**Background**
Laboratories and small process plants need a pump that evacuates chambers and load locks and backs turbomolecular pumps. The product is a two-stage, oil-sealed rotary vane vacuum pump with its own electric motor. It stands on the floor or in a frame, in rooms where people work. The gas is clean and non-corrosive, with some water vapour.

**Goals**
- Pumping speed of at least 22 m³/h on 50 Hz mains.
- Ultimate total pressure of 1 Pa or lower on dry gas.
- Water vapour passes through without collecting in the oil.
- If the pump stops or the power fails, it closes the vacuum line by itself within half a second, against both air and oil.
- No steady knocking at ultimate pressure.
- Continuous running in rooms of 10 to 40 °C.
- Vanes and discharge valves can be changed with the motor and the vacuum line left in place.

**Constraints**
- Vacuum line: ISO 2861 KF40. Exhaust line: KF25. Both connect from above. The exhaust line may push back with up to 0.4 bar.
- Mains: 230 V, 50 Hz, single phase, through a detachable IEC 60320 cord rated 10 A.
- Existing frames have M10 bolts at 140 × 310 mm, the longer pitch along the pump.
- Largest size without pipes and with any handle stowed: 680 mm long, 225 mm wide, 340 mm high.
- Mass: 45 kg at most. Two people or a hoist move it a few times a year.
- Volume: 3,000 a year.
- Price: the middle of the market. Cost matters, but not ahead of service life.
- The maker builds machinery from castings that it machines itself. Assembly is by hand at benches, and every tool must pay for itself at this volume.

**Design reasoning**

**What the figures ask of the machine**

1. **Displacement.** A four-pole motor turns at about 1,450 rpm. 22 m³/h then needs 253 cm³ a turn with no losses. I choose 360 cm³, which sweeps 31.3 m³/h and leaves about 30% for leakage and inlet losses. A two-pole motor would halve the displacement. But a 30 g vane with its centre 43 mm out presses on the bore with about 30 N at 1,450 rpm. At 2,900 rpm it would press with 120 N, and even a vane half as long with 60 N. Continuous duty favours the slower speed.

2. **Drive.** The motor sits in line with the pump. A belt drive with the 178 mm motor beside the 198 mm pump would be 376 mm wide, against 225 allowed. Stacked, the two would stand at least 400 mm high, against 340. In line, the whole is 606 mm long.

3. **Power.** A bought 750 W motor gives 4.9 N m and draws 6.5 A, within the cord's 10 A. I allow 12.5 N m at starting.

**A cartridge inside an oil tank**

4. **Layout.** An upright support carries the inlet and, on its front, a cartridge of three plates and two stators on four M8 tie rods. A finned oil casing closes over it. Four M6 screws, reached beside the motor flange, hold the casing, which comes off forwards. A pump body cast in one with the tank would save a joint, but its vanes could not be reached this way.

5. **Stages.** Both rotors are 84 mm in diameter. The first stage has a 100 mm bore and is 95 mm long. The second has a 96 mm bore, is 30 mm long and sweeps 83 cm³. Two 95 mm stages would make the pump 671 mm long and add over 2 kg of rotor alone. With a small second stage, the first stage needs two discharge valves of its own to release what the second cannot take at high inlet pressure.

6. **Sealing.** Each rotor runs 0.05 mm from the top of its bore, with 0.06 mm of total end play, and oil fills the gaps. Plates and stators are all grey iron, so they grow alike.

7. **Vanes.** Two phenolic laminate vanes per rotor keep the slots simple. A first-stage vane is 30 mm high, moves 16 mm and keeps 14 mm in its slot. It is 0.15 mm shorter than its chamber, because at 80 °C the laminate outgrows the iron by 0.09%, or 0.09 mm.

8. **Bearings.** One bar across the first stage is 0.1 × 100 × 95 = 950 N, and across the second 290 N. The middle bush takes half of each, 620 N on 20 × 13.8 mm, or 2.2 MPa. I choose plain bronze bushes with pressure oil; their film thickness at 80 °C must still be worked out.

9. **Discharge valves.** These are 0.3 mm spring-steel reeds in oil-filled wells. A stop limits the lift to 2 mm, where a free length of 22.5 mm bends to about 340 MPa. Fatigue of its laser-cut edges, at 48 strokes a second, has yet to be calculated.

**Oil that also guards the vacuum line**

10. **Oil pump.** Two 20-tooth gears, one on the shaft end and one on a pin below it, displace 1.95 cm³ a turn, or 2.8 L/min, for bushes, stages and inlet valve.

11. **Inlet valve.** A solenoid valve would also shut on power failure, but not if the coupling or the oil pump failed. I let oil pressure hold the valve open. At 2.6 bar it puts 61 N on the 233 mm² ring between the 20 mm piston's edge and its stem. At 10 mm of lift the spring returns 53 N and the atmosphere on the stem 8 N, so the forces balance. From 9 mm of lift the piston uncovers a spill hole, which sets the pressure. As the pump slows, a 1 mm nozzle drops the pressure and 35 N of spring closes the disc.

12. **Vapour and knocking.** A needle valve admits air to the second stage during compression, past a sprung ball, so that the discharge valve opens before vapour condenses. A fixed 0.4 mm nozzle always bleeds in a little gas from the tank to cushion the oil.

**Heat, hands and hoist**

13. **Cooling.** A 150 mm radial fan on the coupling draws air from below and blows it along the casing's fins. It needs no second motor.

14. **Lifting.** A pull-up bar on two 7.8 mm rods rises 72 mm and drops flush, about 75 mm behind the centre of gravity. A second person who held the casing's front end, 314 mm from the bar, would leave the first with 30 kg. So a 25 × 5 mm steel strap stands on the casing, about 75 mm ahead of the centre of gravity, and each lifts 20 kg. It leaves 96 × 41 mm for the hand, and even the whole weight, 400 N at its middle, bends it to only about 100 MPa. An M8 thread near the centre of gravity takes a hoist's eye bolt.

**How each family is made at 3,000 a year**

- Casing, base, motor plate and coupling hubs: pressure die-cast A380. Fins and thin walls come free once the die is paid for; they need draft and even walls.
- Support: gravity die-cast A356, because its ducts hold vacuum and need sounder metal.
- Plates and stators: sand-cast iron, with 2 mm of stock on the end faces, then milled, bored and ground.
- Rotors: 42CrMo4, slotted right through, nitrided and ground.
- Stubs, bushes, valve disc, piston, guide, needle, nozzles and handle rods: turned.
- Reeds, stops, baffle, shroud, inlet flange, strainer plate, sight frame and casing strap: laser-cut; stops, baffle and strap are then bent, the strap with its edges rounded first.
- Vanes, handle and oil pump cover: cut from stock and milled.
- Gasket, glass cushion, valve facing and labels: die-cut. Springs: coiled. Sight glass: cut from sheet.
- Oil gears: sintered. Coupling spider and ballast knob: moulded.
- Bought: motor, switch, mains socket, fuse, shaft seal, O-rings, keys, dowels, screws, feet and KF fittings.

**Order of assembly**

1. Press bushes and dowels into the plates, hone the bushes in line, and press the seal into the support.
2. Fit tie rods, inner plate, first rotor with springs and vanes, and first stator.
3. Add middle plate, second rotor, vanes, second stator and end plate; tighten the nuts.
4. Fit oil pump, reeds, stops and baffle.
5. Fit inlet valve, inlet stub, ballast valve, pump hub, spider and base.
6. Build handle, shroud, motor and fan hub onto the motor plate, and screw it to the support.
7. Complete the casing with glass, plugs, exhaust stub and strap, and screw it on.
8. Wire, fill, run in, test, and blank the ports.

**Check against the brief**

- Speed, 22 m³/h: to be tested; estimate 26.
- Ultimate pressure, 1 Pa: to be tested; estimate 0.4.
- Water vapour: to be tested.
- Closing within 0.5 s: to be tested; estimate 0.1 s with hot oil and 0.2 s with cold. Coasting after a power cut comes on top and must be worked out; the dump nozzle may have to grow.
- Knocking: to be tested.
- Continuous running at 10 to 40 °C: to be tested; estimated oil temperature 70 to 80 °C.
- Changing vanes and discharge valves: met. The exhaust line must come off, and the shaft seal does need the motor plate and cartridge removed.
- KF40 and KF25 from above: met.
- Back pressure, 0.4 bar: the screws' strength is met. Even over the full 198 × 222 mm outline it is 1,760 N, or 440 N a screw, where an M6 of class 8.8 holds 11.6 kN. Tightness between screws 152 mm apart is still to be calculated. Running against it is to be tested.
- Mains: the motor's rated 6.5 A is within the cord's 10 A. The pump's greatest power need, against 0.4 bar, has still to be set against 750 W. Starting behind the 10 A slow fuse is to be tested.
- M10 bolts at 140 × 310 mm: met, with open slots 11.9 mm wide at their narrowest. The rubber feet hold the slotted lugs 8 mm up, which lets cooling air in, so the bolts need spacers there.
- Size: met, within 606 × 201 × 304 mm with clamps and blanks on.
- Mass: met, 39.9 kg.
- Price: not costed.
- Tools: payback at 3,000 a year isn't shown; it needs die prices.
- Service life: open until vane and bush wear is measured in an endurance run.
- People in the room: noise is to be measured, and a label must warn of the hot casing.

**Weak spots I accept, save where a change is named**

- By the pull-up bar alone the pump hangs some 23° nose down, so the second person must lift by the strap.
- The hoist's eye bolt turns only about 1 mm clear of the inlet flange, and the inlet clamp's wing nut must first be turned out of its way.
- The cartridge fills much of the tank. Running, the upper mark means only about 1.4 L of oil, so filling must go by the glass.
- At 0.3 bar the reeds are only about half open. What this adds to the motor's load stays open; thinner reeds may be needed.
- Relief against a shut exhaust is missed. The exhaust blank must come off before starting. A start against the blank or a shut exhaust line could burst the casing or sight glass, so before release the casing must get a relief valve that stays shut at 0.4 bar and passes the full 31.3 m³/h at a pressure that casing, glass and shaft seal are tested to hold. That pressure, the valve's seat and spring, and where its oily gas goes have still to be worked out. The model lacks this valve.

design.py (build123d, millimetres) builds the pieces and their assembly, and ends with product, the parts list, where each made piece names the folder of its shop programs. Its other words: bodies: what moves as one, the first standing still; joins: how the copies of a body hold; joints: a tree, each at 0 in the pose drawn; holds_by: the pair that keeps a setting, or hand, or load; stops: copies that meet at the end of a range; couples: gears, screws, belts and cables; followers: pushed along until they touch; springs: their two ends; order: each copy with the way it comes from, and how far; show: about six seconds of the product at work; limbs: a latch, tab or flap that bends as part of its piece; yearly: how many are made in a year; spec: the ratings, loads, sizes and flows of such a product; harnesses: wires and cables with their ends, holds and runs, cut to length; fills: oil, gas, sand, potting or vacuum in a vessel, not drawn. Part 1 of 4:

FILE: design.py
import functools
import math

from build123d import *


# Pump coordinates: x across, y up from the shaft, z along the shaft from the support's face toward the sight glass.
SHAFT_HEIGHT = 135
PITCH = {5: 0.8, 6: 1, 8: 1.25}
CLEAR, SPOT_FACE = {5: 5.5, 6: 6.6, 8: 9}, {5: 11, 6: 11, 8: 14}
DIE_STOCK, GRAVITY_STOCK, SAND_STOCK, LEAD_IN = 0.6, 1.5, 2, 0.8
THREAD = {"casing": 22, "frame": 10, "plug": 14, "tie rod": 17, "flange": 12.5, "plate": 18, "base": 23, "motor": 17, "foot": 8,
          "handle": 9.5, "guide": 12, "needle": 11, "stop": 17, "oilway": 13, "deck": 10.5, "reed": 9, "shroud": 10, "eye": 17, "oil pump": 9, "hub": 10, "earth": 11, "strap": 8.5}  # tapped depths

# Outline shared by casing, support and motor plate
HALF, BULGE, TOP, SHOULDER, TOP_HALF, WALL = 86, 99, 122, 109, 64, 4

# Oil casing
CASING_END, CASING_BOTTOM, CASING_DRAFT, CROWN, BROW = 214, -100, 0.6, 2.5, 16
TANK_HALF, TANK_BULGE, TANK_BOTTOM, BAND = 68.5, 81.5, -90, 90
RIM, RIM_LENGTH, BLOCK_Y, BLOCK_LENGTH = 3.5, 6, 62, 28
FIN_FIRST, FIN_PITCH, FIN_COUNT, FIN_ROOT, FIN_TIP = 63, 18, 12, 4.8, 2.6
FIN_CENTRE = {-1: 228, 1: -186}  # the fins sweep up on the left and down on the right
EJECTOR_PADS = [(74, 139), (74, 92), (67, 52), (-67, 188), (-63, 163), (-60, 137), (-83, 82), (-52, 65), (-55, 16)]  # between the right side's fins
RIB_PITCH, RIB_GAP, RIB_GAPS = 18.5, 14, 6
GASKET = 0.8  # hard aramid-fibre jointing, which bears the screws' full preload
CASING_SCREWS = [(x, y) for x in (-76, 76) for y in (-76, 76)]  # through motor plate and support, outside the motor's flange
CASING_DOWELS, SLEEVE_D, SLEEVE_IN = CASING_SCREWS[1::2], 8, 5  # hollow dowels round the upper screws, shut in between two shoulders, carry gasket and casing
BLOCK_POCKET = (72, 82, 65, 70)
CORINGS = [(60, 68, 64.5, 90), (60, 81.5, 84, 98), (60, 68, -90, -64.5), (60, 82, -94.5, -84)]  # in the corner blocks
PANEL_Y, PANEL_W, PANEL_H, PANEL_R, LABEL_X, LABEL_T = 11, 32, 112, 3, 38, 0.3
LABEL_FLOOR = CASING_END - 1.8
FRAME_T, FRAME_SCREW, FRAME_SINK, FRAME_BEVEL, WINDOW = 8, 46.5, 11.2, 3.5, (56, 12)
LEVEL_MARKS, MARK_W, MARK_DEPTH = [[(-12, y), (12, y)] for y in (-19, 19)], 2, 1  # lowest and highest oil level
GLASS, GLASS_T, GLASS_PLAY, CUSHION, GLASS_GAP = (70, 26), 3, 0.6, GASKET, 0.3
GLASS_RING, GLASS_CORD, GLASS_GROOVE, FRAME_PAD = (63, 19), 3, (4, 1.95), 12  # the O-ring is squeezed a quarter
FRAME_FLOOR = CASING_END - FRAME_T - 0.5
GLASS_FLOOR = FRAME_FLOOR - CUSHION - GLASS_T - GLASS_GAP
FRAME_SCREWS = [(0, PANEL_Y + s * FRAME_SCREW) for s in (-1, 1)]
DRAIN, DRAIN_SEAT, PLUG_D, PLUG_SPOT, PLUG_RING, FINE = (45, -74), CASING_END - 4.5, 16, 23, 1.5, 1.5
FILLER, FILLER_SEAT = (-35, 170), 119
EXHAUST, EXHAUST_FACE, EXHAUST_THREAD, PORT_SEAT = (39, 136), 144, 27, 120
EXHAUST_HEX, EXHAUST_SPOT, RING_SEAT_D, RING_SEAT_DEPTH = 36, 41, 33, 1.9  # for an O-ring 27 x 2.5
STRAP_Z, STRAP_SEAT, STRAP_HALF, STRAP_H, STRAP_W, STRAP_T, STRAP_FOOT = 50, TOP + 10, 48, 36, 25, 5, 72  # as far ahead of the centre of gravity as the handle is behind it
STRAP_SCREWS = [(x, STRAP_Z) for x in (-63, 63)]

# Support and motor plate
SUPPORT_BACK, SUPPORT_BOTTOM, SUPPORT_DRAFT, BULKHEAD = -92, -104, 0.75, 10
PLATE_BACK, PLATE_TOP, MOTOR_FACE = -110, 108, -122
PLATE_SCREWS = [(x, y) for x in (-76, 76) for y in (-93, 97)]
PLATE_DOWELS = [(-62, -96), (62, -96)]
PLATE_SEAT, CASING_SEAT, RECESS_FLOOR = PLATE_BACK + 8.5, PLATE_BACK + 11, MOTOR_FACE + 6
BASE_SCREWS = [(x, z) for x in (-68, 68) for z in (-58, -20)]
MOTOR_FLANGE, MOTOR_FLANGE_T, MOTOR_SPIGOT, MOTOR_CIRCLE, MOTOR_SHAFT, MOTOR_SHAFT_L = 200, 10, 130, 165, 19, 40  # IEC 60072 FF165; the spigot locates it, M8 studs pass its 12 mm holes
SPIGOT_BORE = MOTOR_SPIGOT + 0.04  # H8
MOTOR_BOLTS = [(s * MOTOR_CIRCLE / 8**0.5, t * MOTOR_CIRCLE / 8**0.5) for s in (-1, 1) for t in (-1, 1)]
SEAL_D, SEAL_W, SEAL_DEPTH, SEAL_BACK = 35, 7, 7.5, 28  # DIN 3760 20 x 35 x 7
AIR_INLET, SHROUD_T, SHROUD_EYE, SHROUD_PLAY, SHROUD_CIRCLE = 96, 1.5, 90, 0.8, 166
SHROUD_Z = SUPPORT_BACK - SHROUD_T
SHROUD_SCREWS = [(SHROUD_CIRCLE / 2 * math.sin(a), SHROUD_CIRCLE / 2 * math.cos(a)) for a in map(math.radians, (0, 120, 240))]
PLATE_CORNERS = [(55, 100, -120, -89, 2), (66, 100, -120, -67, 6), (66, 100, 67, 120, 6)]  # bosses of dowels and screws
PLATE_CORINGS = [(71, 86, 5, 14), (81, 86, 5, 14), (82, -84, 4, 6.5)]  # place, diameter and depth between the screws
EYE, EYE_SEAT, EYE_SPOT = (-17, -22), TOP - 0.5, 21  # M8 for a DIN 580 eye bolt by the centre of gravity

# Pull-up handle
HANDLE_Z, HANDLE_BAR, HANDLE_R, HANDLE_LIFT = -100, 14, 3, 72
GRIP, GRIP_R, GRIP_RUN, FINGER_HALF, FINGER_Y = (80, 4), 4, 34.5, 30, 101  # room for the fingers, under the bar and in the motor plate
GUARD_T = 3  # the wall that shuts the finger room off from the fan
ROD_X, ROD_D, ROD_HEAD, ROD_HEAD_T, ROD_THREAD, ROD_GUIDE = 48, 8, 10, 4, 8, 20
ROD_LENGTH = ROD_GUIDE + HANDLE_LIFT
ROD_RELIEF, ROD_SLOT = (4.6, 0, 1.6), (1.5, 1.8)

# Base, in floor coordinates
BASE_ENDS, BASE_FLAT, BASE_HALF, BASE_END_HALF = (-106, 218), (-6, 99), 88, 82
BASE_UNDER, BASE_END_TOP, BASE_LUG, BASE_SEAT = 8, 24, 17.5, 21
BASE_TOP = SHAFT_HEIGHT + SUPPORT_BOTTOM
MOUNT, MOUNT_SLOT = (140, 310), 12
FEET, FOOT_H, FOOT_SEAT = [(x, y) for x in (-66, 66) for y in (-68, 180)], 12, 3.4

# Ports: ISO 2861 rim, recess, tube and bore
KF = {40: (55, 41.2, 44.5, 40), 25: (40, 26.2, 28, 24)}
KF_RIM, KF_RECESS, KF_TAPER, KF_WEB, KF_SEAL = 3, 2.5, math.tan(math.radians(15)), 3.9, {40: 42, 25: 28}
CLAMP_R = {size: KF[size][0] / 2 + 7.5 for size in KF}
INLET, INLET_FACE, INLET_PAD = (40, -47), 156, 124
FLANGE, FLANGE_T, FLANGE_SCREW, FLANGE_CORNER = 82, 5, 33, 5
FLANGE_SCREWS = [(INLET[0] + s * FLANGE_SCREW, INLET[1] + t * FLANGE_SCREW) for s in (-1, 1) for t in (-1, 1)]
STUB_SPIGOT, STUB_COLLAR, COLLAR_SEAT, COLLAR_T, COLLAR_FLOOR = 55.5, 62, 62.4, 4, INLET_PAD - 4.3
EXHAUST_BORE, EXHAUST_NOSE = 20, 11

# Anti-suckback valve, heights above the shaft
CHAMBER_D, CHAMBER_FLOOR, THROAT_D, THROAT_FLOOR = 48, 62, 34, 32
SEAT_Y, SEAT_D, DISC_D, DISC_T, FACING_T, SCREEN_T = 86, 30, 36, 4, 2, 0.5
SCREEN_Y = INLET_PAD - 1
DISC_Y = SEAT_Y - FACING_T - DISC_T + 0.3
DISC_BORE, DISC_HUB, DISC_HUB_Y, CLIP_Y = 8, 14, DISC_Y - 3, DISC_Y + DISC_T + FACING_T + 1.6
GUIDE_THREAD, GUIDE_Y, GUIDE_NOSE, GUIDE_H, GUIDE_HEX, STEM_D, STEM_RING_Y = 24, THROAT_FLOOR + 2, 11, 18, 17, 10, 41
GUIDE_COLLAR, GUIDE_COLLAR_T = 30, 3
PISTON_D, PISTON_TOP, PISTON_L, CYLINDER_END, CYLINDER_FLOOR, VALVE_LIFT = 20, 15, 12, -15, -25, 12
FEED_Y, SPILL_Y, VENT_Y, OILWAY = 17, 3.5, -21, 5
RUNNING_LIFT, OIL_BAR, PISTON_PLAY = 10, 2.6, 0.1  # at this lift and pressure the piston uncovers the spill hole
VALVE_OILWAYS, CROSS_BORES = [(INLET[0], y) for y in (FEED_Y, SPILL_Y, VENT_Y)], 39

# Gas ballast
BALLAST, BALLAST_DUCT, DUCT_D, DUCT_SEAT_D, DUCT_SEAT_DEPTH = (-44, -47), (-44, 44), 6, 11, 1.5
KNOB_Y, KNOB_H, KNOB_D, KNOB_OVER = 124, 10, 25, 33
NEEDLE_GLAND, NEEDLE_THREAD, NEEDLE_STEP, NEEDLE_SEAT, NEEDLE_PORT, NEEDLE_END, NEEDLE_LIFT = 14, 12, 110, 80, 7, 8, 2
NEEDLE_RING_Y, NEEDLE_COLLAR, AIR_Y, AIR_D = 115.5, 89, 83, 4.2
STOP_Y, STOP_SEAT = NEEDLE_COLLAR + NEEDLE_LIFT + 2.5, BALLAST[1] - 19.8
BALL_D, BALL_POCKET, BALL_DEPTH, BALLAST_PORT, BALLAST_GROOVE = 8, 9, 13, (-44, 9), 3
BALL_RISE = math.sqrt(BALL_D**2 - DUCT_D**2) / 2

# Pumping cartridge
PLATE_T, ROTOR_D, SEAL_GAP, END_PLAY, JOURNAL, RUN = 16, 84, 0.05, 0.06, 20, 0.05
SHAFT_D = JOURNAL - 0.03
LENGTH, BORE = {1: 95, 2: 30}, {1: 100, 2: 96}  # the stages sweep 360 and 83 cm3 a turn, clockwise as seen from the sight glass
OFFSET = {n: (BORE[n] - ROTOR_D) / 2 for n in BORE}
STAGE_Z = {1: PLATE_T, 2: 2 * PLATE_T + LENGTH[1]}
MIDDLE_Z, END_Z = STAGE_Z[2] - PLATE_T, STAGE_Z[2] + LENGTH[2]
STAGE_MID = {n: STAGE_Z[n] + LENGTH[n] / 2 for n in BORE}
STACK = END_Z + PLATE_T
BLOCK_R, BLOCK_SIDE, BLOCK_TOP, EAR_R, DECK, DECK_W, NOZZLE_SEAT = 58, 60, 66, 9, 68, 80, -56.5
TIE_RODS, TIE_ROD_L, TIE_ROD_IN = [(-52, 67), (52, 67), (-43, -52), (43, -52)], 200, 15
DOWELS, DOWEL_D, DOWEL_IN, GALLERY = [(-60, 22), (0, -68)], 6, 8, (60, 0)
PIN_HOLE = {"bulkhead": 6, "plate": 9, "stack": 11, "idler": 10.5}
GALLERY_MOUTH, PLUG_SEAT, JET, JET_D = 71, 70, (-45, 0), {1: 0.6, 2: 0.8}
BUSH_D, BUSH_L, BUSH_SEAT, BUSH_HOLE, BUSH_PRESS = 26, 13.8, 14, 3, 0.05
ROTOR_BORE, SHAFT_HOLE, GEAR_SHAFT_HOLE = SHAFT_D + 0.01, JOURNAL + 0.5, 10
SUCTION, SUCTION_D, SUCTION_DEPTH = (INLET[0], 46), 25, 30
SUCTION_RING, SUCTION_RING_W, SUCTION_RING_DEPTH = 28, 2.5, 1.55  # for an O-ring 28 x 2
WELL_X = -18
WELL_FEED = (WELL_X, 61)  # spilt oil keeps the first stage's valves covered
TRANSFER, TRANSFER_W, TRANSFER_DEPTH = [(-24, 53), (30, 53)], 12, {1: 20, 2: 12}
BACK_GROOVES = [[GALLERY, (INLET[0], FEED_Y)], [WELL_FEED, (INLET[0], SPILL_Y), (INLET[0], VENT_Y), (60, VENT_Y)], [(-16, -8), (-58, -29)]]  # valve feed, spill to wells and sump, seal drain
GROOVE_DEPTH = 3
JOINT_CORD, JOINT_GROOVE, JOINT_LAND = 2, (2.5, 1.55), 3.5  # an O-ring runs round bore and ducts in each joint of the stack
# thread, length, head, bore, orifice, its length; the one bleeds air into the second stage, the other drops the oil pressure as the pump slows
NOZZLES = {"bleed": (5, 7.5, 8, 2, 0.4, 1.5), "dump": (6, 6.5, 10, 2.5, 1, 1)}
NOZZLE_TOP, NOZZLE_SLOT = 2.5, (1, 1.2)
VANE_T, VANE_H, VANE_HOLE, SPRING_HOLE = 8, {1: 30, 2: 25}, {1: 10, 2: 6.7}, 5
VANE_PLAY, VANE_L = 0.1, {1: LENGTH[1] - 0.15, 2: LENGTH[2] - 0.08}  # at 80 C the laminate outgrows the iron by 0.09%
SLOT_FLOOR = {n: ROTOR_D / 2 - VANE_H[n] - 1 for n in BORE}
VANE_ROOT = {n: math.sqrt((BORE[n] - VANE_T) ** 2 / 4 - OFFSET[n] ** 2) + VANE_T / 2 - VANE_H[n] for n in BORE}
VANE_SPRINGS = {1: (-25, 25), 2: (0,)}
VANE_SPRING_L = 2 * (VANE_ROOT[1] + VANE_HOLE[1])

# Discharge valves: clamped reeds in oil-filled wells
WELL_W, WELL_BAY, WELL_FLOOR, PORT_D, PORT_END, WELLS = 16, 22, 56, 8, 30, {1: (29, 57), 2: (15,)}  # the well keeps the reed straight; gas and oil pass its tip in the bay
REED_W, REED_T, REED_ROOT, REED_SCREW, REED_SWING, STOP_T = 15.4, 0.3, 22.5, 28, 5, 2  # root and screw from the port
DECK_X, DECK_Z = 30, {1: 43, 2: 21}
VALVES_Z = [STAGE_Z[n] + z for n in WELLS for z in WELLS[n]]
BAFFLE_SCREWS = [(DECK_X, STAGE_Z[n] + DECK_Z[n]) for n in DECK_Z]
BAFFLE_T, BAFFLE_R, BAFFLE_FOOT, BAFFLE_WEB, BAFFLE_H, BAFFLE_EDGE, BAFFLE_SPAN = 1, 1, 38, 22, 18, -48, (22, 172)

# Oil pump, 2 cm3 a turn
MODULE, TEETH, GEAR_W, GEAR_BORE, BACKLASH, TIP_PLAY = 1.25, 20, 10, 8, 0.1, 0.08
GEAR_D, GEAR_HOLE = MODULE * (TEETH + 2), GEAR_BORE + 0.03
IDLER = (0, -MODULE * TEETH)
OIL_COVER, OIL_COVER_T, OIL_COVER_Y, OIL_OUT, OIL_IN, OIL_IN_D = (55, 80), 15, -19, (19, 0), (0, -48), 12
OIL_CHANNEL = [OIL_IN, (-OIL_OUT[0], -35), (-OIL_OUT[0], IDLER[1] / 2), (OIL_OUT[0], IDLER[1] / 2), OIL_OUT]
OIL_SCREWS, OIL_DOWELS = [(x, y) for y in (OIL_IN[1], 14) for x in (-20, 20)], [(-21, 0), (21, -32)]
PEG_D, PEG_IN, GAUZE_D, GAUZE_T = 4, 5, 16, 0.4

# Coupling
HUB_D, HUB_L, JAW_D, JAW_IN, JAW_H, HUB_FLANGE, HUB_WEB, COUPLING_GAP, HUB_SCREW = 34, 26, 50, 28, 14, 5, 2.5, 16, 16
SPIDER_T, SPIDER_BORE, FAN_TURN = 12, 20, 270  # the fan hub's set screw is reached through the air inlet
FAN_D, FAN_IN, FAN_T, FAN_BLADES, BLADE_W, FAN_CUP, FAN_DISC = 150, 88, 2.5, 12, 10, 55, 1.5
FAN_HUB_Z = MOTOR_FACE + MOTOR_SHAFT_L
SHAFT_END = FAN_HUB_Z + COUPLING_GAP
KEYS = {6: (20, 3.5, 2.8), 2: (8, 1.2, 1)}  # DIN 6885 width: length, depth in the shaft, depth in the hub
KEY_SEATS = [(6, MOTOR_SHAFT, SHAFT_END + HUB_L / 2), (6, JOURNAL, STAGE_MID[2]), (2, GEAR_BORE, STACK + GEAR_W / 2 - 0.2)]

# Motor, from its flange face
FRAME_R, FIN_R, FRAME_SPAN, MOTOR_FIN_PITCH, MOTOR_PADS = 68, 84, (-38, -195), 9.3, (-78, -120)
COWL_R, COWL_SPAN = 89, (-178, -270)
BOX_HALF, BOX_SPAN, BOX_Y, BOX_SEAM, LID_SEAT = 68, (-37, -153), (86, 133), 115, 122
BOX_SCREWS = [(s * (BOX_HALF - 6), z) for s in (-1, 1) for z in (BOX_SPAN[0] - 6, BOX_SPAN[1] + 6)]
SWITCH, SWITCH_CUT, ROCKER_SWING = (10, -134), (28.5, 22), 16

# Inside the terminal box and on its back
BOX_WALL, SWITCH_DEPTH, SWITCH_TABS, SWITCH_PITCH, POLE_PITCH = 2, 17, (0, 10), 11, 10
MAINS, MAINS_CUT, MAINS_DEPTH, MAINS_PINS = (-29, 100), (27.5, 20), 16, [(-7, -2), (7, -2), (0, 2)]  # L, N and earth, from outside
FUSE, FUSE_THREAD, FUSE_DEPTH, FUSE_TABS = (-3.5, 100), 12, 26, (3.5, -3.5)
TERMINALS, TERMINAL_SIZE, EARTH, EARTH_Y, RING_LUG, LOCK_WASHER = (0, -72), (16, 14), (-33, -70), 89, 0.8, 0.8
CAPACITOR, CAPACITOR_D, CAPACITOR_L = (43, 106, -137), 36, 70

UP, DOWN = (Align.CENTER, Align.CENTER, Align.MIN), (Align.CENTER, Align.CENTER, Align.MAX)


def front(z):
    return Plane.XY.offset(z)


def back(z):
    return Plane((0, 0, z), x_dir=(1, 0, 0), z_dir=(0, 0, -1))


def on_front(points, z):
    return [Pos(x, y, z) for x, y in points]


def on_back(points, z):
    return [Pos(x, y, z) * Rot(180, 0, 0) for x, y in points]


def on_top(points, y):
    return [Pos(x, y, z) * Rot(-90, 0, 0) for x, z in points]


def on_bottom(points, y):
    return [Pos(x, y, z) * Rot(90, 0, 0) for x, z in points]


def on_side(points, x):
    return [Pos(x, y, z) * Rot(0, math.copysign(90, x), 0) for y, z in points]


def holes(places, d, depth):
    with Locations(*places):
        Cylinder(d / 2, depth, align=DOWN, mode=Mode.SUBTRACT)


def tapped(places, d, depth):
    holes(places, d, depth)
    holes(places, round(d - PITCH[d] + 0.01, 1), depth + 2.5 * PITCH[d])


def reamed(places, d, depth):
    holes(places, d, depth)
    holes(places, d - 0.2, depth + 0.6)


def spot_faces(places, d, height=10):
    with Locations(*places):
        Cylinder(d / 2, height, align=UP, mode=Mode.SUBTRACT)


def bosses(places, d, height, draft=2, mode=Mode.ADD):
    with Locations(*places):
        Cone(d / 2, d / 2 - height * math.tan(math.radians(draft)), height, align=UP, mode=mode)


def lead_in(places, mouth):
    """A cone of 30 degrees that lets an O-ring into a bore."""
    bosses(places, mouth, 2, 30, Mode.SUBTRACT)


def blend(part, r, where=lambda centre: True):
    """Fillets the inside corners of a casting."""
    sides = {}
    for face in part.faces():
        for edge in face.edges():
            sides.setdefault(edge, []).append(face.normal_at(edge @ 0.5))
    return fillet([edge for edge, normals in sides.items() if normals[0].cross(normals[-1]).dot(edge % 0.5) < -0.5 and where(edge @ 0.5)], r)


def drafted(sketch, start, end, draft):
    """A prism along z that narrows from start to end."""
    with BuildPart(mode=Mode.PRIVATE) as prism:
        with BuildSketch():
            add(sketch)
        extrude(amount=abs(end - start), taper=draft)
        if end < start:
            mirror(about=Plane.XY, mode=Mode.REPLACE)
    return Pos(0, 0, start) * prism.part


def patch(x0, x1, y0, y1, r=0):
    with BuildSketch(mode=Mode.PRIVATE) as sketch:
        with Locations(((x0 + x1) / 2, (y0 + y1) / 2)):
            Rectangle(abs(x1 - x0), abs(y1 - y0))
        if r:
            fillet(sketch.vertices(), r)
    return sketch.sketch


def track(points, width):
    """What a cutter of that width clears along the points."""
    with BuildSketch(mode=Mode.PRIVATE) as sketch:
        for a, b in zip(points, points[1:]):
            SlotCenterPoint((Vector(a) + Vector(b)) / 2, b, width)
    return sketch.sketch


def belt(*circles):
    """The outline of a belt round (centre, radius) circles, given anticlockwise."""
    corners = []
    for (a, r), (b, s) in zip(circles, circles[1:] + circles[:1]):
        span = Vector(b) - Vector(a)
        out = span.normalized().rotate(Axis.Z, -math.degrees(math.acos((r - s) / span.length)))
        corners.append((Vector(a) + out * r, Vector(b) + out * s))
    with BuildSketch(mode=Mode.PRIVATE) as sketch:
        with BuildLine():
            for (start, end), (following, _) in zip(corners, corners[1:] + corners[:1]):
                Line(start, end)
                TangentArc(end, following, tangent=end - start)
        make_face()
    return sketch.sketch


def turned(*profile):
    """A solid of revolution about z from (diameter, z) corners."""
    with BuildPart(mode=Mode.PRIVATE) as piece:
        with BuildSketch(Plane.XZ):
            Polygon(*[(d / 2, z) for d, z in profile], align=None)
        revolve(axis=Axis.Z)
    return piece.part


def ring(inside, outside, height):
    return turned((inside, 0), (outside, 0), (outside, height), (inside, height))


def groove(d, start, end, other):
    add(Pos(0, 0, start) * ring(min(d, other), max(d, other), end - start), mode=Mode.SUBTRACT)


def outline(bottom, grow=0):
    half, shoulder, top_half = HALF + grow, SHOULDER + grow / 2, TOP_HALF + grow / 4
    with BuildSketch(mode=Mode.PRIVATE) as sketch:
        Polygon((-half, bottom), (half, bottom), (half, shoulder), (top_half, TOP + grow), (-top_half, TOP + grow), (-half, shoulder), align=None)
        fillet(sketch.vertices().filter_by_position(Axis.Y, 0, 200), 4)
        Circle(BULGE + grow)
    return sketch.sketch


def tank(grow, bottom=-120, top=120):
    with BuildSketch(mode=Mode.PRIVATE) as sketch:
        add(patch(-TANK_HALF - grow, TANK_HALF + grow, bottom, top, 4))
        Circle(TANK_BULGE + grow)
    return sketch.sketch


def oil_room():
    with BuildSketch(mode=Mode.PRIVATE) as sketch:
        add(outline(0, -WALL))
        add(patch(-100, 100, -100, BAND + WALL), mode=Mode.SUBTRACT)
        add(tank(-WALL, TANK_BOTTOM + WALL, SHOULDER))
        add([patch(s * (TANK_HALF - WALL - 8), s * (TANK_HALF - WALL), CASING_BOTTOM + 5, -70, 3) for s in (-1, 1)])
    return sketch.sketch


def corings():
    return [patch(s * x0, s * x1, y0, y1, 2) for s in (-1, 1) for x0, x1, y0, y1 in CORINGS]


def fin_field(side):
    """The hollows between the fins of one side."""
    centre, starts = FIN_CENTRE[side], [side * (k * FIN_PITCH - FIN_FIRST) for k in range(FIN_COUNT)]
    with BuildPart(mode=Mode.PRIVATE) as wall:
        extrude(tank(RIM), RIM_LENGTH + 2)
        split(bisect_by=Plane((side * TANK_BULGE, 0, RIM_LENGTH), z_dir=(-side * 0.05, 0, -1)))
        add(drafted(tank(0), 0, CASING_END + 2, CASING_DRAFT))
        bosses([on_side([(y, z)], TANK_HALF - 1 - z * math.tan(math.radians(CASING_DRAFT)))[0] for y, z in EJECTOR_PADS], 6.5, 1.5, 10)
    with BuildPart(mode=Mode.PRIVATE) as field:
        with BuildSketch(Plane.ZY.offset(-side * 102)):
            Polygon((-5, -BLOCK_Y - 1), (BLOCK_LENGTH, -BLOCK_Y - 1), (BLOCK_LENGTH, -110), (230, -110), (230, BAND + 1), (BLOCK_LENGTH, BAND + 1), (BLOCK_LENGTH, BLOCK_Y + 1), (-5, BLOCK_Y + 1), align=None)
        extrude(amount=42, dir=(-side, 0, 0))
        draft(field.faces().filter_by(Axis.X, reverse=True), Plane((side * 102, 0, 0), z_dir=(-side, 0, 0)), 2)
        add(wall.part, mode=Mode.SUBTRACT)
        axis = Axis((0, centre, 0), (side, 0, 0))
        for y in starts:
            # the fin that would graze the top band stops short of it, with a drafted end
            first, lean = (math.degrees(math.acos((BAND - 5 - centre) / (y - centre))), 3) if BAND < y < BAND + FIN_PITCH else (-5, 0)
            with BuildSketch(mode=Mode.PRIVATE) as fin:
                Polygon(*[(side * 59, y - FIN_ROOT / 2), (side * 103, y - FIN_TIP / 2), (side * 103, y + FIN_TIP / 2), (side * 59, y + FIN_ROOT / 2)][::side], align=None)
            end = fin.sketch.rotate(Axis((side * TANK_HALF, 0, 0), (0, -side, 0)), lean)
            revolve(end.rotate(axis, first), axis, 150, mode=Mode.SUBTRACT)
    return field.part


@functools.cache
def casing_casting():
    start, inner_end = GASKET - DIE_STOCK, CASING_END - WALL - 2
    brow = Plane((0, TOP - BROW - 2, CASING_END), z_dir=(0, -2, -3))
    with BuildPart() as room:
        add(drafted(oil_room(), 0, inner_end, CASING_DRAFT))
        split(bisect_by=brow.offset(WALL))
        add(drafted(patch(-21, 21, PANEL_Y - 61, PANEL_Y + 61, 6), inner_end + 1, FRAME_FLOOR - WALL - 0.5, 5), mode=Mode.SUBTRACT)
        add(drafted(patch(-17.5, 17.5, PANEL_Y - 41, PANEL_Y + 41, 15), inner_end, GLASS_FLOOR - WALL - 0.5, 3), mode=Mode.SUBTRACT)
        bosses(on_back(FRAME_SCREWS, inner_end), 13.5, 18, mode=Mode.SUBTRACT)
        bosses(on_back([DRAIN], inner_end + 1), 29, 11, mode=Mode.SUBTRACT)
        for (x, z), half, y in ((EXHAUST, 20, PORT_SEAT - 9), (FILLER, 15, FILLER_SEAT - 8)):
            add(drafted(patch(x - half, x + half, y, 130, 3), inner_end + 1, z - half, CASING_DRAFT), mode=Mode.SUBTRACT)
    with BuildPart() as casing:
        add(drafted(outline(CASING_BOTTOM), start, CASING_END + 5, CASING_DRAFT))
        with BuildSketch(Plane.XZ):  # crowned end
            with BuildLine():
                arc = ThreePointArc((-100, CASING_END - CROWN), (0, CASING_END), (100, CASING_END - CROWN))
                Polyline(arc @ 1, (100, 230), (-100, 230), arc @ 0)
            make_face()
        extrude(amount=130, both=True, mode=Mode.SUBTRACT)
        split(bisect_by=brow)
        fillet(casing.edges().filter_by(lambda e: e.bounding_box().min.Z > CASING_END - 2 * BROW and e.center().Y > BLOCK_Y), 2)
        for side in (-1, 1):
            split(bisect_by=Plane((side * RIB_PITCH * 3, CASING_BOTTOM, start), z_dir=(-side * 0.026, 1, -math.tan(math.radians(CASING_DRAFT)))))
            add(fin_field(side), mode=Mode.SUBTRACT)
        add([drafted(patch(s * (STRAP_HALF + 7), s * STRAP_FOOT, TOP - 8, STRAP_SEAT + 2 * DIE_STOCK), start, STRAP_Z + STRAP_W / 2 + 2, CASING_DRAFT) for s in (-1, 1)])  # ridges under the strap
        with GridLocations(RIB_PITCH, 0, RIB_GAPS, 1):  # ribs under the tank
            add(drafted(patch(-RIB_GAP / 2, RIB_GAP / 2, -110, TANK_BOTTOM + 2, 2.5), CASING_END + 1, RIM_LENGTH, CASING_DRAFT), mode=Mode.SUBTRACT)
        panel = patch(-PANEL_W / 2 - 0.8, PANEL_W / 2 + 0.8, PANEL_Y - PANEL_H / 2 - 0.8, PANEL_Y + PANEL_H / 2 + 0.8, PANEL_R + 0.8)
        for x, floor in ((-LABEL_X, LABEL_FLOOR), (0, FRAME_FLOOR - 0.5), (LABEL_X, LABEL_FLOOR)):
            add(Pos(x, 0) * drafted(panel, CASING_END + 0.5, floor, 3), mode=Mode.SUBTRACT)
        bosses(on_front(FRAME_SCREWS, FRAME_FLOOR - 0.5), FRAME_PAD, 0.5 + DIE_STOCK, 10)
        add(drafted(upright_slot(GLASS, -1, PANEL_Y), FRAME_FLOOR + 0.5, GLASS_FLOOR + DIE_STOCK, 3), mode=Mode.SUBTRACT)
        add(room.part, mode=Mode.SUBTRACT)
        add([drafted(coring, 0, BLOCK_LENGTH - WALL, 2) for coring in corings()], mode=Mode.SUBTRACT)
        x0, x1, y0, y1 = BLOCK_POCKET
        add([drafted(patch(s * x0, s * x1, t * y0, t * y1, 2), 0, BLOCK_LENGTH - 2 * WALL, 2) for s in (-1, 1) for t in (-1, 1)], mode=Mode.SUBTRACT)
        bosses(on_front(CASING_SCREWS, 0), 7.4, 11, 2, Mode.SUBTRACT)
        bosses(on_front(CASING_SCREWS, 10), 4.7, 14.5, 1.2, Mode.SUBTRACT)
        bosses(on_back(FRAME_SCREWS, FRAME_FLOOR + DIE_STOCK), 3.7, THREAD["frame"] + 1, 2, Mode.SUBTRACT)
        bosses(on_back([DRAIN], CASING_END), 14, 14, 2, Mode.SUBTRACT)
    return casing.part


def upright_slot(size, grow=0, y=0):
    reach = (size[0] - size[1]) / 2
    return track([(0, y - reach), (0, y + reach)], size[1] + grow)


def make_oil_casing():
    with BuildPart() as casing:
        add(casing_casting())
        split(bisect_by=front(GASKET))
        split(bisect_by=Plane.XZ.offset(-STRAP_SEAT))
        tapped(on_top(STRAP_SCREWS, STRAP_SEAT), 5, THREAD["strap"])
        tapped(on_back(CASING_SCREWS, GASKET), 6, THREAD["casing"])
        reamed(on_back(CASING_DOWELS, GASKET), SLEEVE_D, SLEEVE_IN)
        extrude(Pos(0, 0, GLASS_FLOOR) * upright_slot(GLASS, GLASS_PLAY, PANEL_Y), 8, mode=Mode.SUBTRACT)
        extrude(Pos(0, 0, GLASS_FLOOR) * upright_slot(WINDOW, 0, PANEL_Y), -8, mode=Mode.SUBTRACT)
        with BuildSketch(front(GLASS_FLOOR)):
            add(upright_slot(GLASS_RING, GLASS_GROOVE[0], PANEL_Y))
            add(upright_slot(GLASS_RING, -GLASS_GROOVE[0], PANEL_Y), mode=Mode.SUBTRACT)
        extrude(amount=-GLASS_GROOVE[1], mode=Mode.SUBTRACT)
        spot_faces(on_front(FRAME_SCREWS, FRAME_FLOOR), FRAME_PAD + 2)
        tapped(on_front(FRAME_SCREWS, FRAME_FLOOR), 5, THREAD["frame"])
        plugs = on_front([DRAIN], DRAIN_SEAT) + on_top([FILLER], FILLER_SEAT)  # M16 x 1.5 for DIN 908 plugs
        spot_faces(plugs, PLUG_SPOT)
        holes(plugs, PLUG_D, THREAD["plug"])
        exhaust = on_top([EXHAUST], PORT_SEAT)
        spot_faces(exhaust, EXHAUST_SPOT)
        holes(exhaust, RING_SEAT_D, RING_SEAT_DEPTH)
        holes(exhaust, EXHAUST_THREAD, THREAD["plug"])
    return casing.part


def air_slots():
    with BuildSketch(mode=Mode.PRIVATE) as sketch:
        Rectangle(2 * BULGE + 10, 2 * BLOCK_Y)
        add(tank(RIM), mode=Mode.SUBTRACT)
    return sketch.sketch


def make_casing_gasket():
    with BuildPart() as gasket:
        with BuildSketch():
            add(outline(CASING_BOTTOM))
            add([oil_room(), air_slots(), *corings()], mode=Mode.SUBTRACT)
            with Locations(*CASING_SCREWS):
                Circle(CLEAR[6] / 2, mode=Mode.SUBTRACT)
            with Locations(*CASING_DOWELS):
                Circle(SLEEVE_D / 2, mode=Mode.SUBTRACT)
        extrude(amount=GASKET)
    return gasket.part


def frame_blank():
    with BuildPart() as blank:
        with BuildSketch():
            RectangleRounded(PANEL_W, PANEL_H, PANEL_R)
            add(upright_slot(WINDOW), mode=Mode.SUBTRACT)
        extrude(amount=FRAME_T)
    return blank.part


def make_sight_frame():
    with BuildPart() as frame:
        add(frame_blank())
        chamfer(frame.faces().sort_by(Axis.Z)[-1].inner_wires()[0].edges(), FRAME_BEVEL)
        with Locations((0, -FRAME_SCREW, FRAME_T), (0, FRAME_SCREW, FRAME_T)):
            CounterSinkHole(CLEAR[5] / 2, FRAME_SINK / 2, counter_sink_angle=90)
        for mark in LEVEL_MARKS:
            extrude(Pos(0, 0, FRAME_T) * track(mark, MARK_W), -MARK_DEPTH, mode=Mode.SUBTRACT)
    return frame.part


def make_sight_glass():
    with BuildPart() as glass:
        extrude(upright_slot(GLASS), GLASS_T)
    return glass.part


def make_glass_cushion():
    with BuildPart() as cushion:
        extrude(upright_slot(GLASS), CUSHION)
        extrude(upright_slot(WINDOW, 1), CUSHION, mode=Mode.SUBTRACT)
    return cushion.part


def make_label():
    with BuildPart() as label:
        with BuildSketch():
            RectangleRounded(PANEL_W - 1, PANEL_H - 1, PANEL_R - 1)
        extrude(amount=LABEL_T)
    return label.part


def make_casing_strap():
    t, leg = STRAP_T, STRAP_HALF + STRAP_T
    side = [(STRAP_HALF, STRAP_H - t), (STRAP_HALF, 0), (STRAP_FOOT, 0), (STRAP_FOOT, t), (leg, t), (leg, STRAP_H)]
    with BuildPart() as strap:
        with BuildSketch() as section:
            Polygon(*side, *[(-x, y) for x, y in side[::-1]], align=None)
            for bends, r in ((side[::4], t), (side[1::4], 2 * t)):  # inside and outside of the bends
                fillet(section.vertices().filter_by(lambda v: (round(abs(v.X), 3), round(v.Y, 3)) in bends), r)
        extrude(amount=STRAP_W / 2, both=True)
        fillet([*strap.edges().group_by(Axis.Z)[0], *strap.edges().group_by(Axis.Z)[-1]], 1.5)
        holes(on_top([(x, 0) for x, _ in STRAP_SCREWS], t), CLEAR[5], t)
    return strap.part


def valve_core():
    """The die's side core, which leaves stock in the inlet valve's bores."""
    return on_top([INLET], 0)[0] * turned((0, 160), (CHAMBER_D - 1, 160), (CHAMBER_D - 4, CHAMBER_FLOOR + 1), (THROAT_D - 2, CHAMBER_FLOOR + 1), (THROAT_D - 3, THROAT_FLOOR + 1), (PISTON_D - 2, THROAT_FLOOR + 1), (PISTON_D - 4, CYLINDER_FLOOR + 1), (0, CYLINDER_FLOOR + 1))


def column(x, r, bottom, end, nose):
    """A round-nosed rib behind the bulkhead, round an upright bore."""
    with BuildPart(mode=Mode.PRIVATE) as rib:
        add(drafted(patch(x - r - 0.7, x + r + 0.7, bottom, 140), -5, end, 1))
        fillet(rib.edges().group_by(Axis.Z)[0].filter_by(Axis.Y), nose)
    return rib.part


@functools.cache
def support_casting():
    rim, bottom = SUPPORT_BACK - GRAVITY_STOCK, SUPPORT_BOTTOM - GRAVITY_STOCK
    grow = -rim * math.tan(math.radians(SUPPORT_DRAFT))
    with BuildSketch() as bulkhead:
        Rectangle(240, 280)
        Rectangle(240, 2 * BLOCK_Y, mode=Mode.SUBTRACT)
        add(tank(RIM))
    with BuildPart() as room:
        add(drafted(outline(SUPPORT_BOTTOM + WALL, grow - WALL), rim, GRAVITY_STOCK, SUPPORT_DRAFT))
        add(drafted(bulkhead.sketch, GRAVITY_STOCK, -BULKHEAD, 2), mode=Mode.SUBTRACT)
        for d, y in ((CHAMBER_D, CHAMBER_FLOOR - 6), (THROAT_D, PISTON_TOP + 2), (PISTON_D, CYLINDER_FLOOR - 6)):
            add(column(INLET[0], d / 2 + 5, y, INLET[1] - d / 2 - 5, d / 2 + 3), mode=Mode.SUBTRACT)
        add(column(BALLAST[0], 11, NEEDLE_SEAT - 6, STOP_SEAT - 1, 4), mode=Mode.SUBTRACT)
        add(column(BALLAST[0], 8, BALLAST_DUCT[1] - 10, BALLAST[1] - 8, 6), mode=Mode.SUBTRACT)
        bosses(on_back(TIE_RODS, -5), 19, 22, mode=Mode.SUBTRACT)
        for s in (-1, 1):  # screw columns in the corners
            add(drafted(patch(s * 51, s * 100, -120, -83, 5), -5, rim - 1, SUPPORT_DRAFT), mode=Mode.SUBTRACT)
            add(drafted(patch(s * 66, s * 100, 87, 140, 5), -5, rim - 1, SUPPORT_DRAFT), mode=Mode.SUBTRACT)
        add(drafted(patch(-1, 15, 107, 140, 5), -5, rim - 1, SUPPORT_DRAFT), mode=Mode.SUBTRACT)
        add(drafted(patch(EYE[0] - 10, 10, EYE_SEAT - 16, 140, 3), -5, EYE[1] - 12, 2), mode=Mode.SUBTRACT)
    with BuildPart() as support:
        add(drafted(outline(bottom - grow, grow), rim, GRAVITY_STOCK, SUPPORT_DRAFT))
        add(drafted(patch(INLET[0] - FLANGE / 2 - 2, INLET[0] + FLANGE / 2 + 2, 100, INLET_PAD + 1 + grow), rim, INLET[1] + FLANGE / 2 + 1, SUPPORT_DRAFT))
        add(room.part, mode=Mode.SUBTRACT)
        blend(support, 2, lambda centre: centre.Y < CYLINDER_FLOOR - 10 and centre.Z < 1 - BULKHEAD)
        add(valve_core(), mode=Mode.SUBTRACT)
        bosses(on_back([(0, 0)], GRAVITY_STOCK), SEAL_D - 2.5, SEAL_DEPTH, 3, Mode.SUBTRACT)
        bosses(on_back([SUCTION], GRAVITY_STOCK), SUCTION_D - 2, 22, 3, Mode.SUBTRACT)
        for x, half, y0, y1, floor in ((INLET[0] - 3, 22, 76, 106, -17), (BALLAST[0], 7, 78, 108, -32)):  # corings in front of the valve bores
            add(drafted(patch(x - half, x + half, y0, y1, 4), GRAVITY_STOCK, floor, 3), mode=Mode.SUBTRACT)
    return support.part


def make_support():
    with BuildPart() as support:
        add(support_casting())
        extrude(patch(-110, 110, SUPPORT_BOTTOM, INLET_PAD), SUPPORT_BACK, mode=Mode.INTERSECT)
        # cartridge face
        holes([Pos()], SEAL_D, SEAL_DEPTH)
        lead_in(on_back([(0, 0)], 0), SEAL_D + LEAD_IN)
        holes([Pos()], SEAL_BACK, BULKHEAD + 1)
        tapped(on_front(TIE_RODS, 0), 8, THREAD["tie rod"])
        holes(on_front(DOWELS, 0), DOWEL_D, PIN_HOLE["bulkhead"])
        holes(on_front(CASING_SCREWS, 0), CLEAR[6], BULKHEAD)
        reamed(on_front(CASING_DOWELS, 0), SLEEVE_D, SLEEVE_IN)
        holes(on_front([SUCTION], 0), SUCTION_D, CROSS_BORES)
        add(Pos(*SUCTION, -SUCTION_RING_DEPTH) * ring(SUCTION_RING, SUCTION_RING + 2 * SUCTION_RING_W, SUCTION_RING_DEPTH), mode=Mode.SUBTRACT)
        holes(on_front(VALVE_OILWAYS, 0), OILWAY, CROSS_BORES)
        holes(on_front([BALLAST_DUCT], 0), DUCT_D, -BALLAST[1])
        holes(on_front([BALLAST_DUCT], 0), DUCT_SEAT_D, DUCT_SEAT_DEPTH)
        # inlet valve
        inlet = on_top([INLET], INLET_PAD)
        for d, y in ((COLLAR_SEAT, COLLAR_FLOOR), (CHAMBER_D, CHAMBER_FLOOR), (THROAT_D, THROAT_FLOOR), (GUIDE_THREAD, THROAT_FLOOR - THREAD["guide"]), (GUIDE_THREAD - FINE, PISTON_TOP), (PISTON_D, CYLINDER_END), (PISTON_D - 0.25, CYLINDER_FLOOR)):
            holes(inlet, d, INLET_PAD - y)
        lead_in(on_bottom([INLET], COLLAR_FLOOR), CHAMBER_D + 2 * LEAD_IN)
        tapped(on_top(FLANGE_SCREWS, INLET_PAD), 5, THREAD["flange"])
        # gas ballast valve
        ballast = on_top([BALLAST], INLET_PAD)
        for d, y in ((NEEDLE_GLAND, NEEDLE_STEP), (NEEDLE_THREAD, NEEDLE_STEP - THREAD["needle"]), (NEEDLE_THREAD - 1, NEEDLE_SEAT), (NEEDLE_PORT, BALLAST_DUCT[1] - 4)):
            holes(ballast, d, INLET_PAD - y)
        lead_in(on_bottom([BALLAST], TOP + 1), NEEDLE_GLAND + 2)
        stop = on_back([(BALLAST[0], STOP_Y)], STOP_SEAT)
        spot_faces(stop, SPOT_FACE[5])
        holes(stop, 5, THREAD["stop"])
        holes(on_back([(BALLAST[0], AIR_Y)], STOP_SEAT - 2), AIR_D, THREAD["stop"] + 2)
        # lifting eye, motor side and underside
        spot_faces(on_top([EYE], EYE_SEAT), EYE_SPOT)
        holes(on_top([EYE], EYE_SEAT), 8, THREAD["eye"])
        tapped(on_back(PLATE_SCREWS, SUPPORT_BACK), 8, THREAD["plate"])
        holes(on_back(PLATE_DOWELS, SUPPORT_BACK), DOWEL_D, PIN_HOLE["plate"])
        holes(on_bottom(BASE_SCREWS, SUPPORT_BOTTOM), 8, THREAD["base"])
    return support.part


def air_notch():
    return drafted(patch(-AIR_INLET / 2, AIR_INLET / 2, -110, -70), SUPPORT_BACK + DIE_STOCK, RECESS_FLOOR, 3)


def plate_outline(inset):
    with BuildSketch(mode=Mode.PRIVATE) as sketch:
        add(patch(inset - HALF - 1, HALF + 1 - inset, SUPPORT_BOTTOM + 0.5 + inset, PLATE_TOP + DIE_STOCK - inset, 2))
        Circle(BULGE + 1 - inset)
        add(patch(-FINGER_HALF - inset, FINGER_HALF + inset, FINGER_Y - inset, 130, 3 + inset), mode=Mode.SUBTRACT)
    return sketch.sketch


@functools.cache
def motor_plate_casting():
    rim, floor = SUPPORT_BACK + DIE_STOCK, PLATE_BACK + WALL
    with BuildPart() as room:
        add(drafted(plate_outline(WALL), rim, floor, 2))
        bosses(on_back([(0, 0)], floor + 1), MOTOR_FLANGE - 11, floor + 1 - RECESS_FLOOR)
        add(air_notch())
        bosses(on_front(MOTOR_BOLTS, MOTOR_FACE), 17.5, floor - MOTOR_FACE - 0.5, mode=Mode.SUBTRACT)
        bosses(on_front(SHROUD_SCREWS, MOTOR_FACE), 13, SHROUD_Z - MOTOR_FACE, mode=Mode.SUBTRACT)
        for s in (-1, 1):
            for x0, x1, y0, y1, r in PLATE_CORNERS:
                add(drafted(patch(s * x0, s * x1, y0, y1, r), floor - 0.5, rim + 1, 1.5), mode=Mode.SUBTRACT)
            add(drafted(patch(s * (ROD_X - 8), s * (ROD_X + 8), PLATE_TOP - ROD_GUIDE, 120, 2), floor - 0.5, SHROUD_Z, 1.5), mode=Mode.SUBTRACT)
            add(drafted(patch(s * (ROD_X - 10), s * (ROD_X + 10), PLATE_TOP - ROD_GUIDE + 5, PLATE_TOP - 5), rim + 2, floor, 2))
    with BuildPart() as plate:
        add(drafted(plate_outline(0), rim, PLATE_BACK, 1))
        add(drafted(patch(-ROD_X, ROD_X, FINGER_Y - WALL, PLATE_TOP + DIE_STOCK), rim, SUPPORT_BACK - GUARD_T, 1))
        bosses(on_back([(0, 0)], PLATE_BACK + 1), MOTOR_FLANGE - 1.5, PLATE_BACK + 1 - MOTOR_FACE + DIE_STOCK, 1)
        add(room.part, mode=Mode.SUBTRACT)
        blend(plate, 1, lambda centre: abs(centre.Z - PLATE_BACK) > 1)
        bosses(on_back([(0, 0)], floor), MOTOR_SPIGOT - 0.5, 20, mode=Mode.SUBTRACT)
        bosses(on_back(MOTOR_BOLTS, floor), 6.4, 20, 1.5, Mode.SUBTRACT)
        bosses(on_back(PLATE_DOWELS, rim), DOWEL_D - 0.7, rim - floor, 2, Mode.SUBTRACT)
        bosses(on_back(SHROUD_SCREWS, SHROUD_Z), 3.7, THREAD["shroud"], 2, Mode.SUBTRACT)
        bosses(on_front(SHROUD_SCREWS, MOTOR_FACE - DIE_STOCK), 6, 13, 3, Mode.SUBTRACT)
        for x, y, d, depth in PLATE_CORINGS:
            bosses(on_back([(-x, y), (x, y)], rim), d, depth, 2.5, Mode.SUBTRACT)
        bosses(on_back(CASING_SCREWS, rim), CLEAR[6] - 0.6, 5, 4, Mode.SUBTRACT)
        bosses(on_front(CASING_SCREWS, PLATE_BACK), SPOT_FACE[6] + 1.2, CASING_SEAT - PLATE_BACK, 3, Mode.SUBTRACT)
        bosses(on_back(PLATE_SCREWS, rim), CLEAR[8] - 0.6, 8, 3, Mode.SUBTRACT)
        bosses(on_front(PLATE_SCREWS, PLATE_BACK), SPOT_FACE[8] + 0.8, PLATE_SEAT - PLATE_BACK, 3, Mode.SUBTRACT)
    return plate.part


def make_motor_plate():
    with BuildPart() as plate:
        add(motor_plate_casting())
        extrude(Pos(0, 0, MOTOR_FACE) * patch(-110, 110, -110, PLATE_TOP), SUPPORT_BACK - MOTOR_FACE, mode=Mode.INTERSECT)
        holes(on_back([(0, 0)], MOTOR_FACE), SPIGOT_BORE, 8)
        holes(on_back(MOTOR_BOLTS, MOTOR_FACE), 8, THREAD["motor"])
        holes(on_back(PLATE_SCREWS, PLATE_SEAT), CLEAR[8], 12)
        holes(on_back(CASING_SCREWS, CASING_SEAT), CLEAR[6], 12)
        tapped(on_front(SHROUD_SCREWS, SHROUD_Z), 5, THREAD["shroud"])
        holes(on_front(PLATE_DOWELS, SUPPORT_BACK), DOWEL_D, PIN_HOLE["plate"])
        holes(on_front(PLATE_DOWELS, SUPPORT_BACK), DOWEL_D - 0.2, SUPPORT_BACK - PLATE_BACK - WALL)
        holes(on_top([(-ROD_X, HANDLE_Z), (ROD_X, HANDLE_Z)], PLATE_TOP), ROD_D, ROD_GUIDE + 1)
    return plate.part


def make_fan_shroud():
    with BuildPart() as shroud:  # parts the fan's suction side, in the motor plate, from its pressure side, in the support
        with BuildSketch():
            add(plate_outline(WALL + SHROUD_PLAY))
            add([patch(s * (x0 - SHROUD_PLAY), s * x1, y0 - SHROUD_PLAY, y1 + SHROUD_PLAY, r) for s in (-1, 1) for x0, x1, y0, y1, r in PLATE_CORNERS], mode=Mode.SUBTRACT)
            Circle(SHROUD_EYE / 2, mode=Mode.SUBTRACT)
            with Locations(*SHROUD_SCREWS):
                Circle(CLEAR[5] / 2, mode=Mode.SUBTRACT)
        extrude(amount=SHROUD_T)
    return shroud.part


GRIP_EDGES = [[(-s * GRIP_RUN, s * (HANDLE_BAR / 2 + 1)), (s * GRIP_RUN, s * (HANDLE_BAR / 2 + 1))] for s in (-1, 1)]


def make_handle():
    with BuildPart() as fingers:  # the notch, which leaves the grip's lower edges round
        Box(GRIP[0], 3 * HANDLE_BAR, GRIP[1], align=UP)
        for edge in GRIP_EDGES:
            extrude(track(edge, 2), GRIP[1] + GRIP_R + 1)
        blend(fingers, GRIP_R)
    with BuildPart() as handle:
        with BuildSketch(Plane.YZ):
            with Locations((HANDLE_BAR / 2, 0)):
                RectangleRounded(HANDLE_BAR, HANDLE_BAR, HANDLE_R)
        extrude(amount=HALF, both=True)
        for s in (-1, 1):
            split(bisect_by=Plane((s * HALF, 0, 0), z_dir=(-s * HANDLE_BAR, TOP_HALF - HALF, 0)))
        add(Rot(-90, 0, 0) * fingers.part, mode=Mode.SUBTRACT)
        tapped(on_bottom([(-ROD_X, 0), (ROD_X, 0)], 0), 6, THREAD["handle"])
    return handle.part


ROD_PROFILE = [(4.8, ROD_THREAD), (6, ROD_THREAD - 0.6), (6, 0), (ROD_D - 0.2, 0), (ROD_D - 0.2, -ROD_LENGTH), (ROD_HEAD, -ROD_LENGTH), (ROD_HEAD, -ROD_LENGTH - ROD_HEAD_T)]


def make_handle_rod():
    with BuildPart() as rod:
        add(turned((0, ROD_THREAD), *ROD_PROFILE, (0, -ROD_LENGTH - ROD_HEAD_T)))
        groove(*ROD_RELIEF, ROD_D)
        with Locations((0, 0, -ROD_LENGTH - ROD_HEAD_T)):
            Box(ROD_HEAD, *ROD_SLOT, align=UP, mode=Mode.SUBTRACT)
    return rod.part


def base_form(inset):
    """The base's outside, or with an inset the hollow under it."""
    (y0, y1), (f0, f1), middle = BASE_ENDS, BASE_FLAT, sum(BASE_ENDS) / 2
    side = [(BASE_END_HALF - inset, y0 + inset), (BASE_HALF - inset, f0), (BASE_HALF - inset, f1), (BASE_END_HALF - inset, y1 - inset)]
    with BuildPart(mode=Mode.PRIVATE) as form:
        with BuildSketch(front(BASE_UNDER)) as plan:
            Polygon(*side, *[(-x, y) for x, y in side[::-1]], align=None)
            fillet(plan.vertices().filter_by(lambda v: not f0 - 1 < v.Y < f1 + 1), 3)
        extrude(amount=BASE_TOP + DIE_STOCK - BASE_UNDER - inset, taper=2)
        for end, flat in ((y0, f0), (y1, f1)):
            split(bisect_by=Plane((0, flat, BASE_TOP - inset), z_dir=(0, (BASE_END_TOP - BASE_TOP) / (end - flat), -1)))
        with Locations((0, middle)), GridLocations(*MOUNT, 2, 2):
            add(drafted(patch(-20 - inset, 20 + inset, -21 - inset, 21 + inset, 8 + inset), BASE_TOP, BASE_LUG - inset, 3), mode=Mode.SUBTRACT)
        with Locations((0, middle)), GridLocations(MOUNT[0], MOUNT[1] + 20, 2, 2):
            add(drafted(track([(0, -10), (0, 10)], MOUNT_SLOT + 0.6 + 2 * inset), BASE_LUG + 1, BASE_UNDER - 1, 2), mode=Mode.SUBTRACT)
    return form.part


BASE_HOLES = [(x, -z) for x, z in BASE_SCREWS]
AIR_WINDOW = (-AIR_INLET / 2, AIR_INLET / 2, -SUPPORT_BACK, -RECESS_FLOOR, 7)

@functools.cache
def base_casting():
    with BuildPart() as hollow:  # ribs and bosses
        add(base_form(WALL))
        ribs = [patch(-100, 100, y - 2.2, y + 2.2) for y in sorted({y for _, y in FEET + BASE_HOLES} | {-24, 120})]
        for rib in ribs + [patch(x - 2.2, x + 2.2, FEET[0][1], FEET[1][1]) for x in (FEET[0][0], FEET[2][0])]:
            add(drafted(rib, BASE_TOP, FOOT_H, 2), mode=Mode.SUBTRACT)
        for x, y in FEET:
            add(drafted(patch(x - 6, x + 6, y - 9.5, y + 9.5, 2), BASE_TOP, FOOT_H, 2), mode=Mode.SUBTRACT)
        bosses(on_front(FEET, FOOT_H), 3.7, THREAD["foot"] + 2)
        bosses(on_back(BASE_HOLES, BASE_TOP), 24, BASE_TOP - FOOT_H, mode=Mode.SUBTRACT)
        bosses(on_front(BASE_HOLES, BASE_UNDER), 16, BASE_SEAT - BASE_UNDER)
        bosses(on_front(BASE_HOLES, BASE_SEAT), CLEAR[8] - 0.6, BASE_TOP - BASE_SEAT - 2)
    with BuildPart() as base:
        add(base_form(0))
        add(hollow.part, mode=Mode.SUBTRACT)
        blend(base, 1)
    return base.part


def make_base():
    with BuildPart() as base:
        add(base_casting())
        split(bisect_by=back(BASE_TOP))
        holes(on_front(BASE_HOLES, BASE_TOP), CLEAR[8], 12)
        tapped(on_back(FEET, FOOT_H), 5, THREAD["foot"])
        extrude(patch(*AIR_WINDOW), BASE_TOP, mode=Mode.SUBTRACT)
    return base.part


def kf_back(size):
    """A KF flange's rim and tapered back, from its face at z = 0 down to the tube."""
    rim, _, tube, _ = KF[size]
    return [(rim, 0), (rim, -KF_RIM), (tube, -KF_RIM - KF_TAPER * (rim - tube) / 2)]


STUB_PAD, STUB_SEAT, STUB_SCREEN = INLET_PAD - INLET_FACE, SEAT_Y - INLET_FACE, SCREEN_Y - INLET_FACE
STUB_NECK, STUB_RING = STUB_PAD + FLANGE_T + 1.5, STUB_PAD - COLLAR_T - 5
INLET_NOSE = [(SEAT_D + 3, STUB_SEAT), (DISC_D, STUB_SEAT + 2), (DISC_D, STUB_RING - 6), (CHAMBER_D - 1.1, STUB_RING - 6), (CHAMBER_D - 0.1, STUB_RING - 5), (CHAMBER_D - 0.1, STUB_PAD - COLLAR_T), (STUB_COLLAR, STUB_PAD - COLLAR_T)]
INLET_BORE = [(KF[40][1], 0), (KF[40][1], -KF_RECESS), (KF[40][3], -KF_RECESS), (KF[40][3], STUB_SCREEN), (DISC_D, STUB_SCREEN), (SEAT_D, STUB_SCREEN - 10), (SEAT_D, STUB_SEAT)]
STUB_GROOVE, CLIP_GROOVE = (44.1, STUB_RING - 1.6, STUB_RING + 1.6), (42.5, STUB_SCREEN + SCREEN_T, STUB_SCREEN + SCREEN_T + 1.85)  # O-ring 44 x 2.5; DIN 472 40
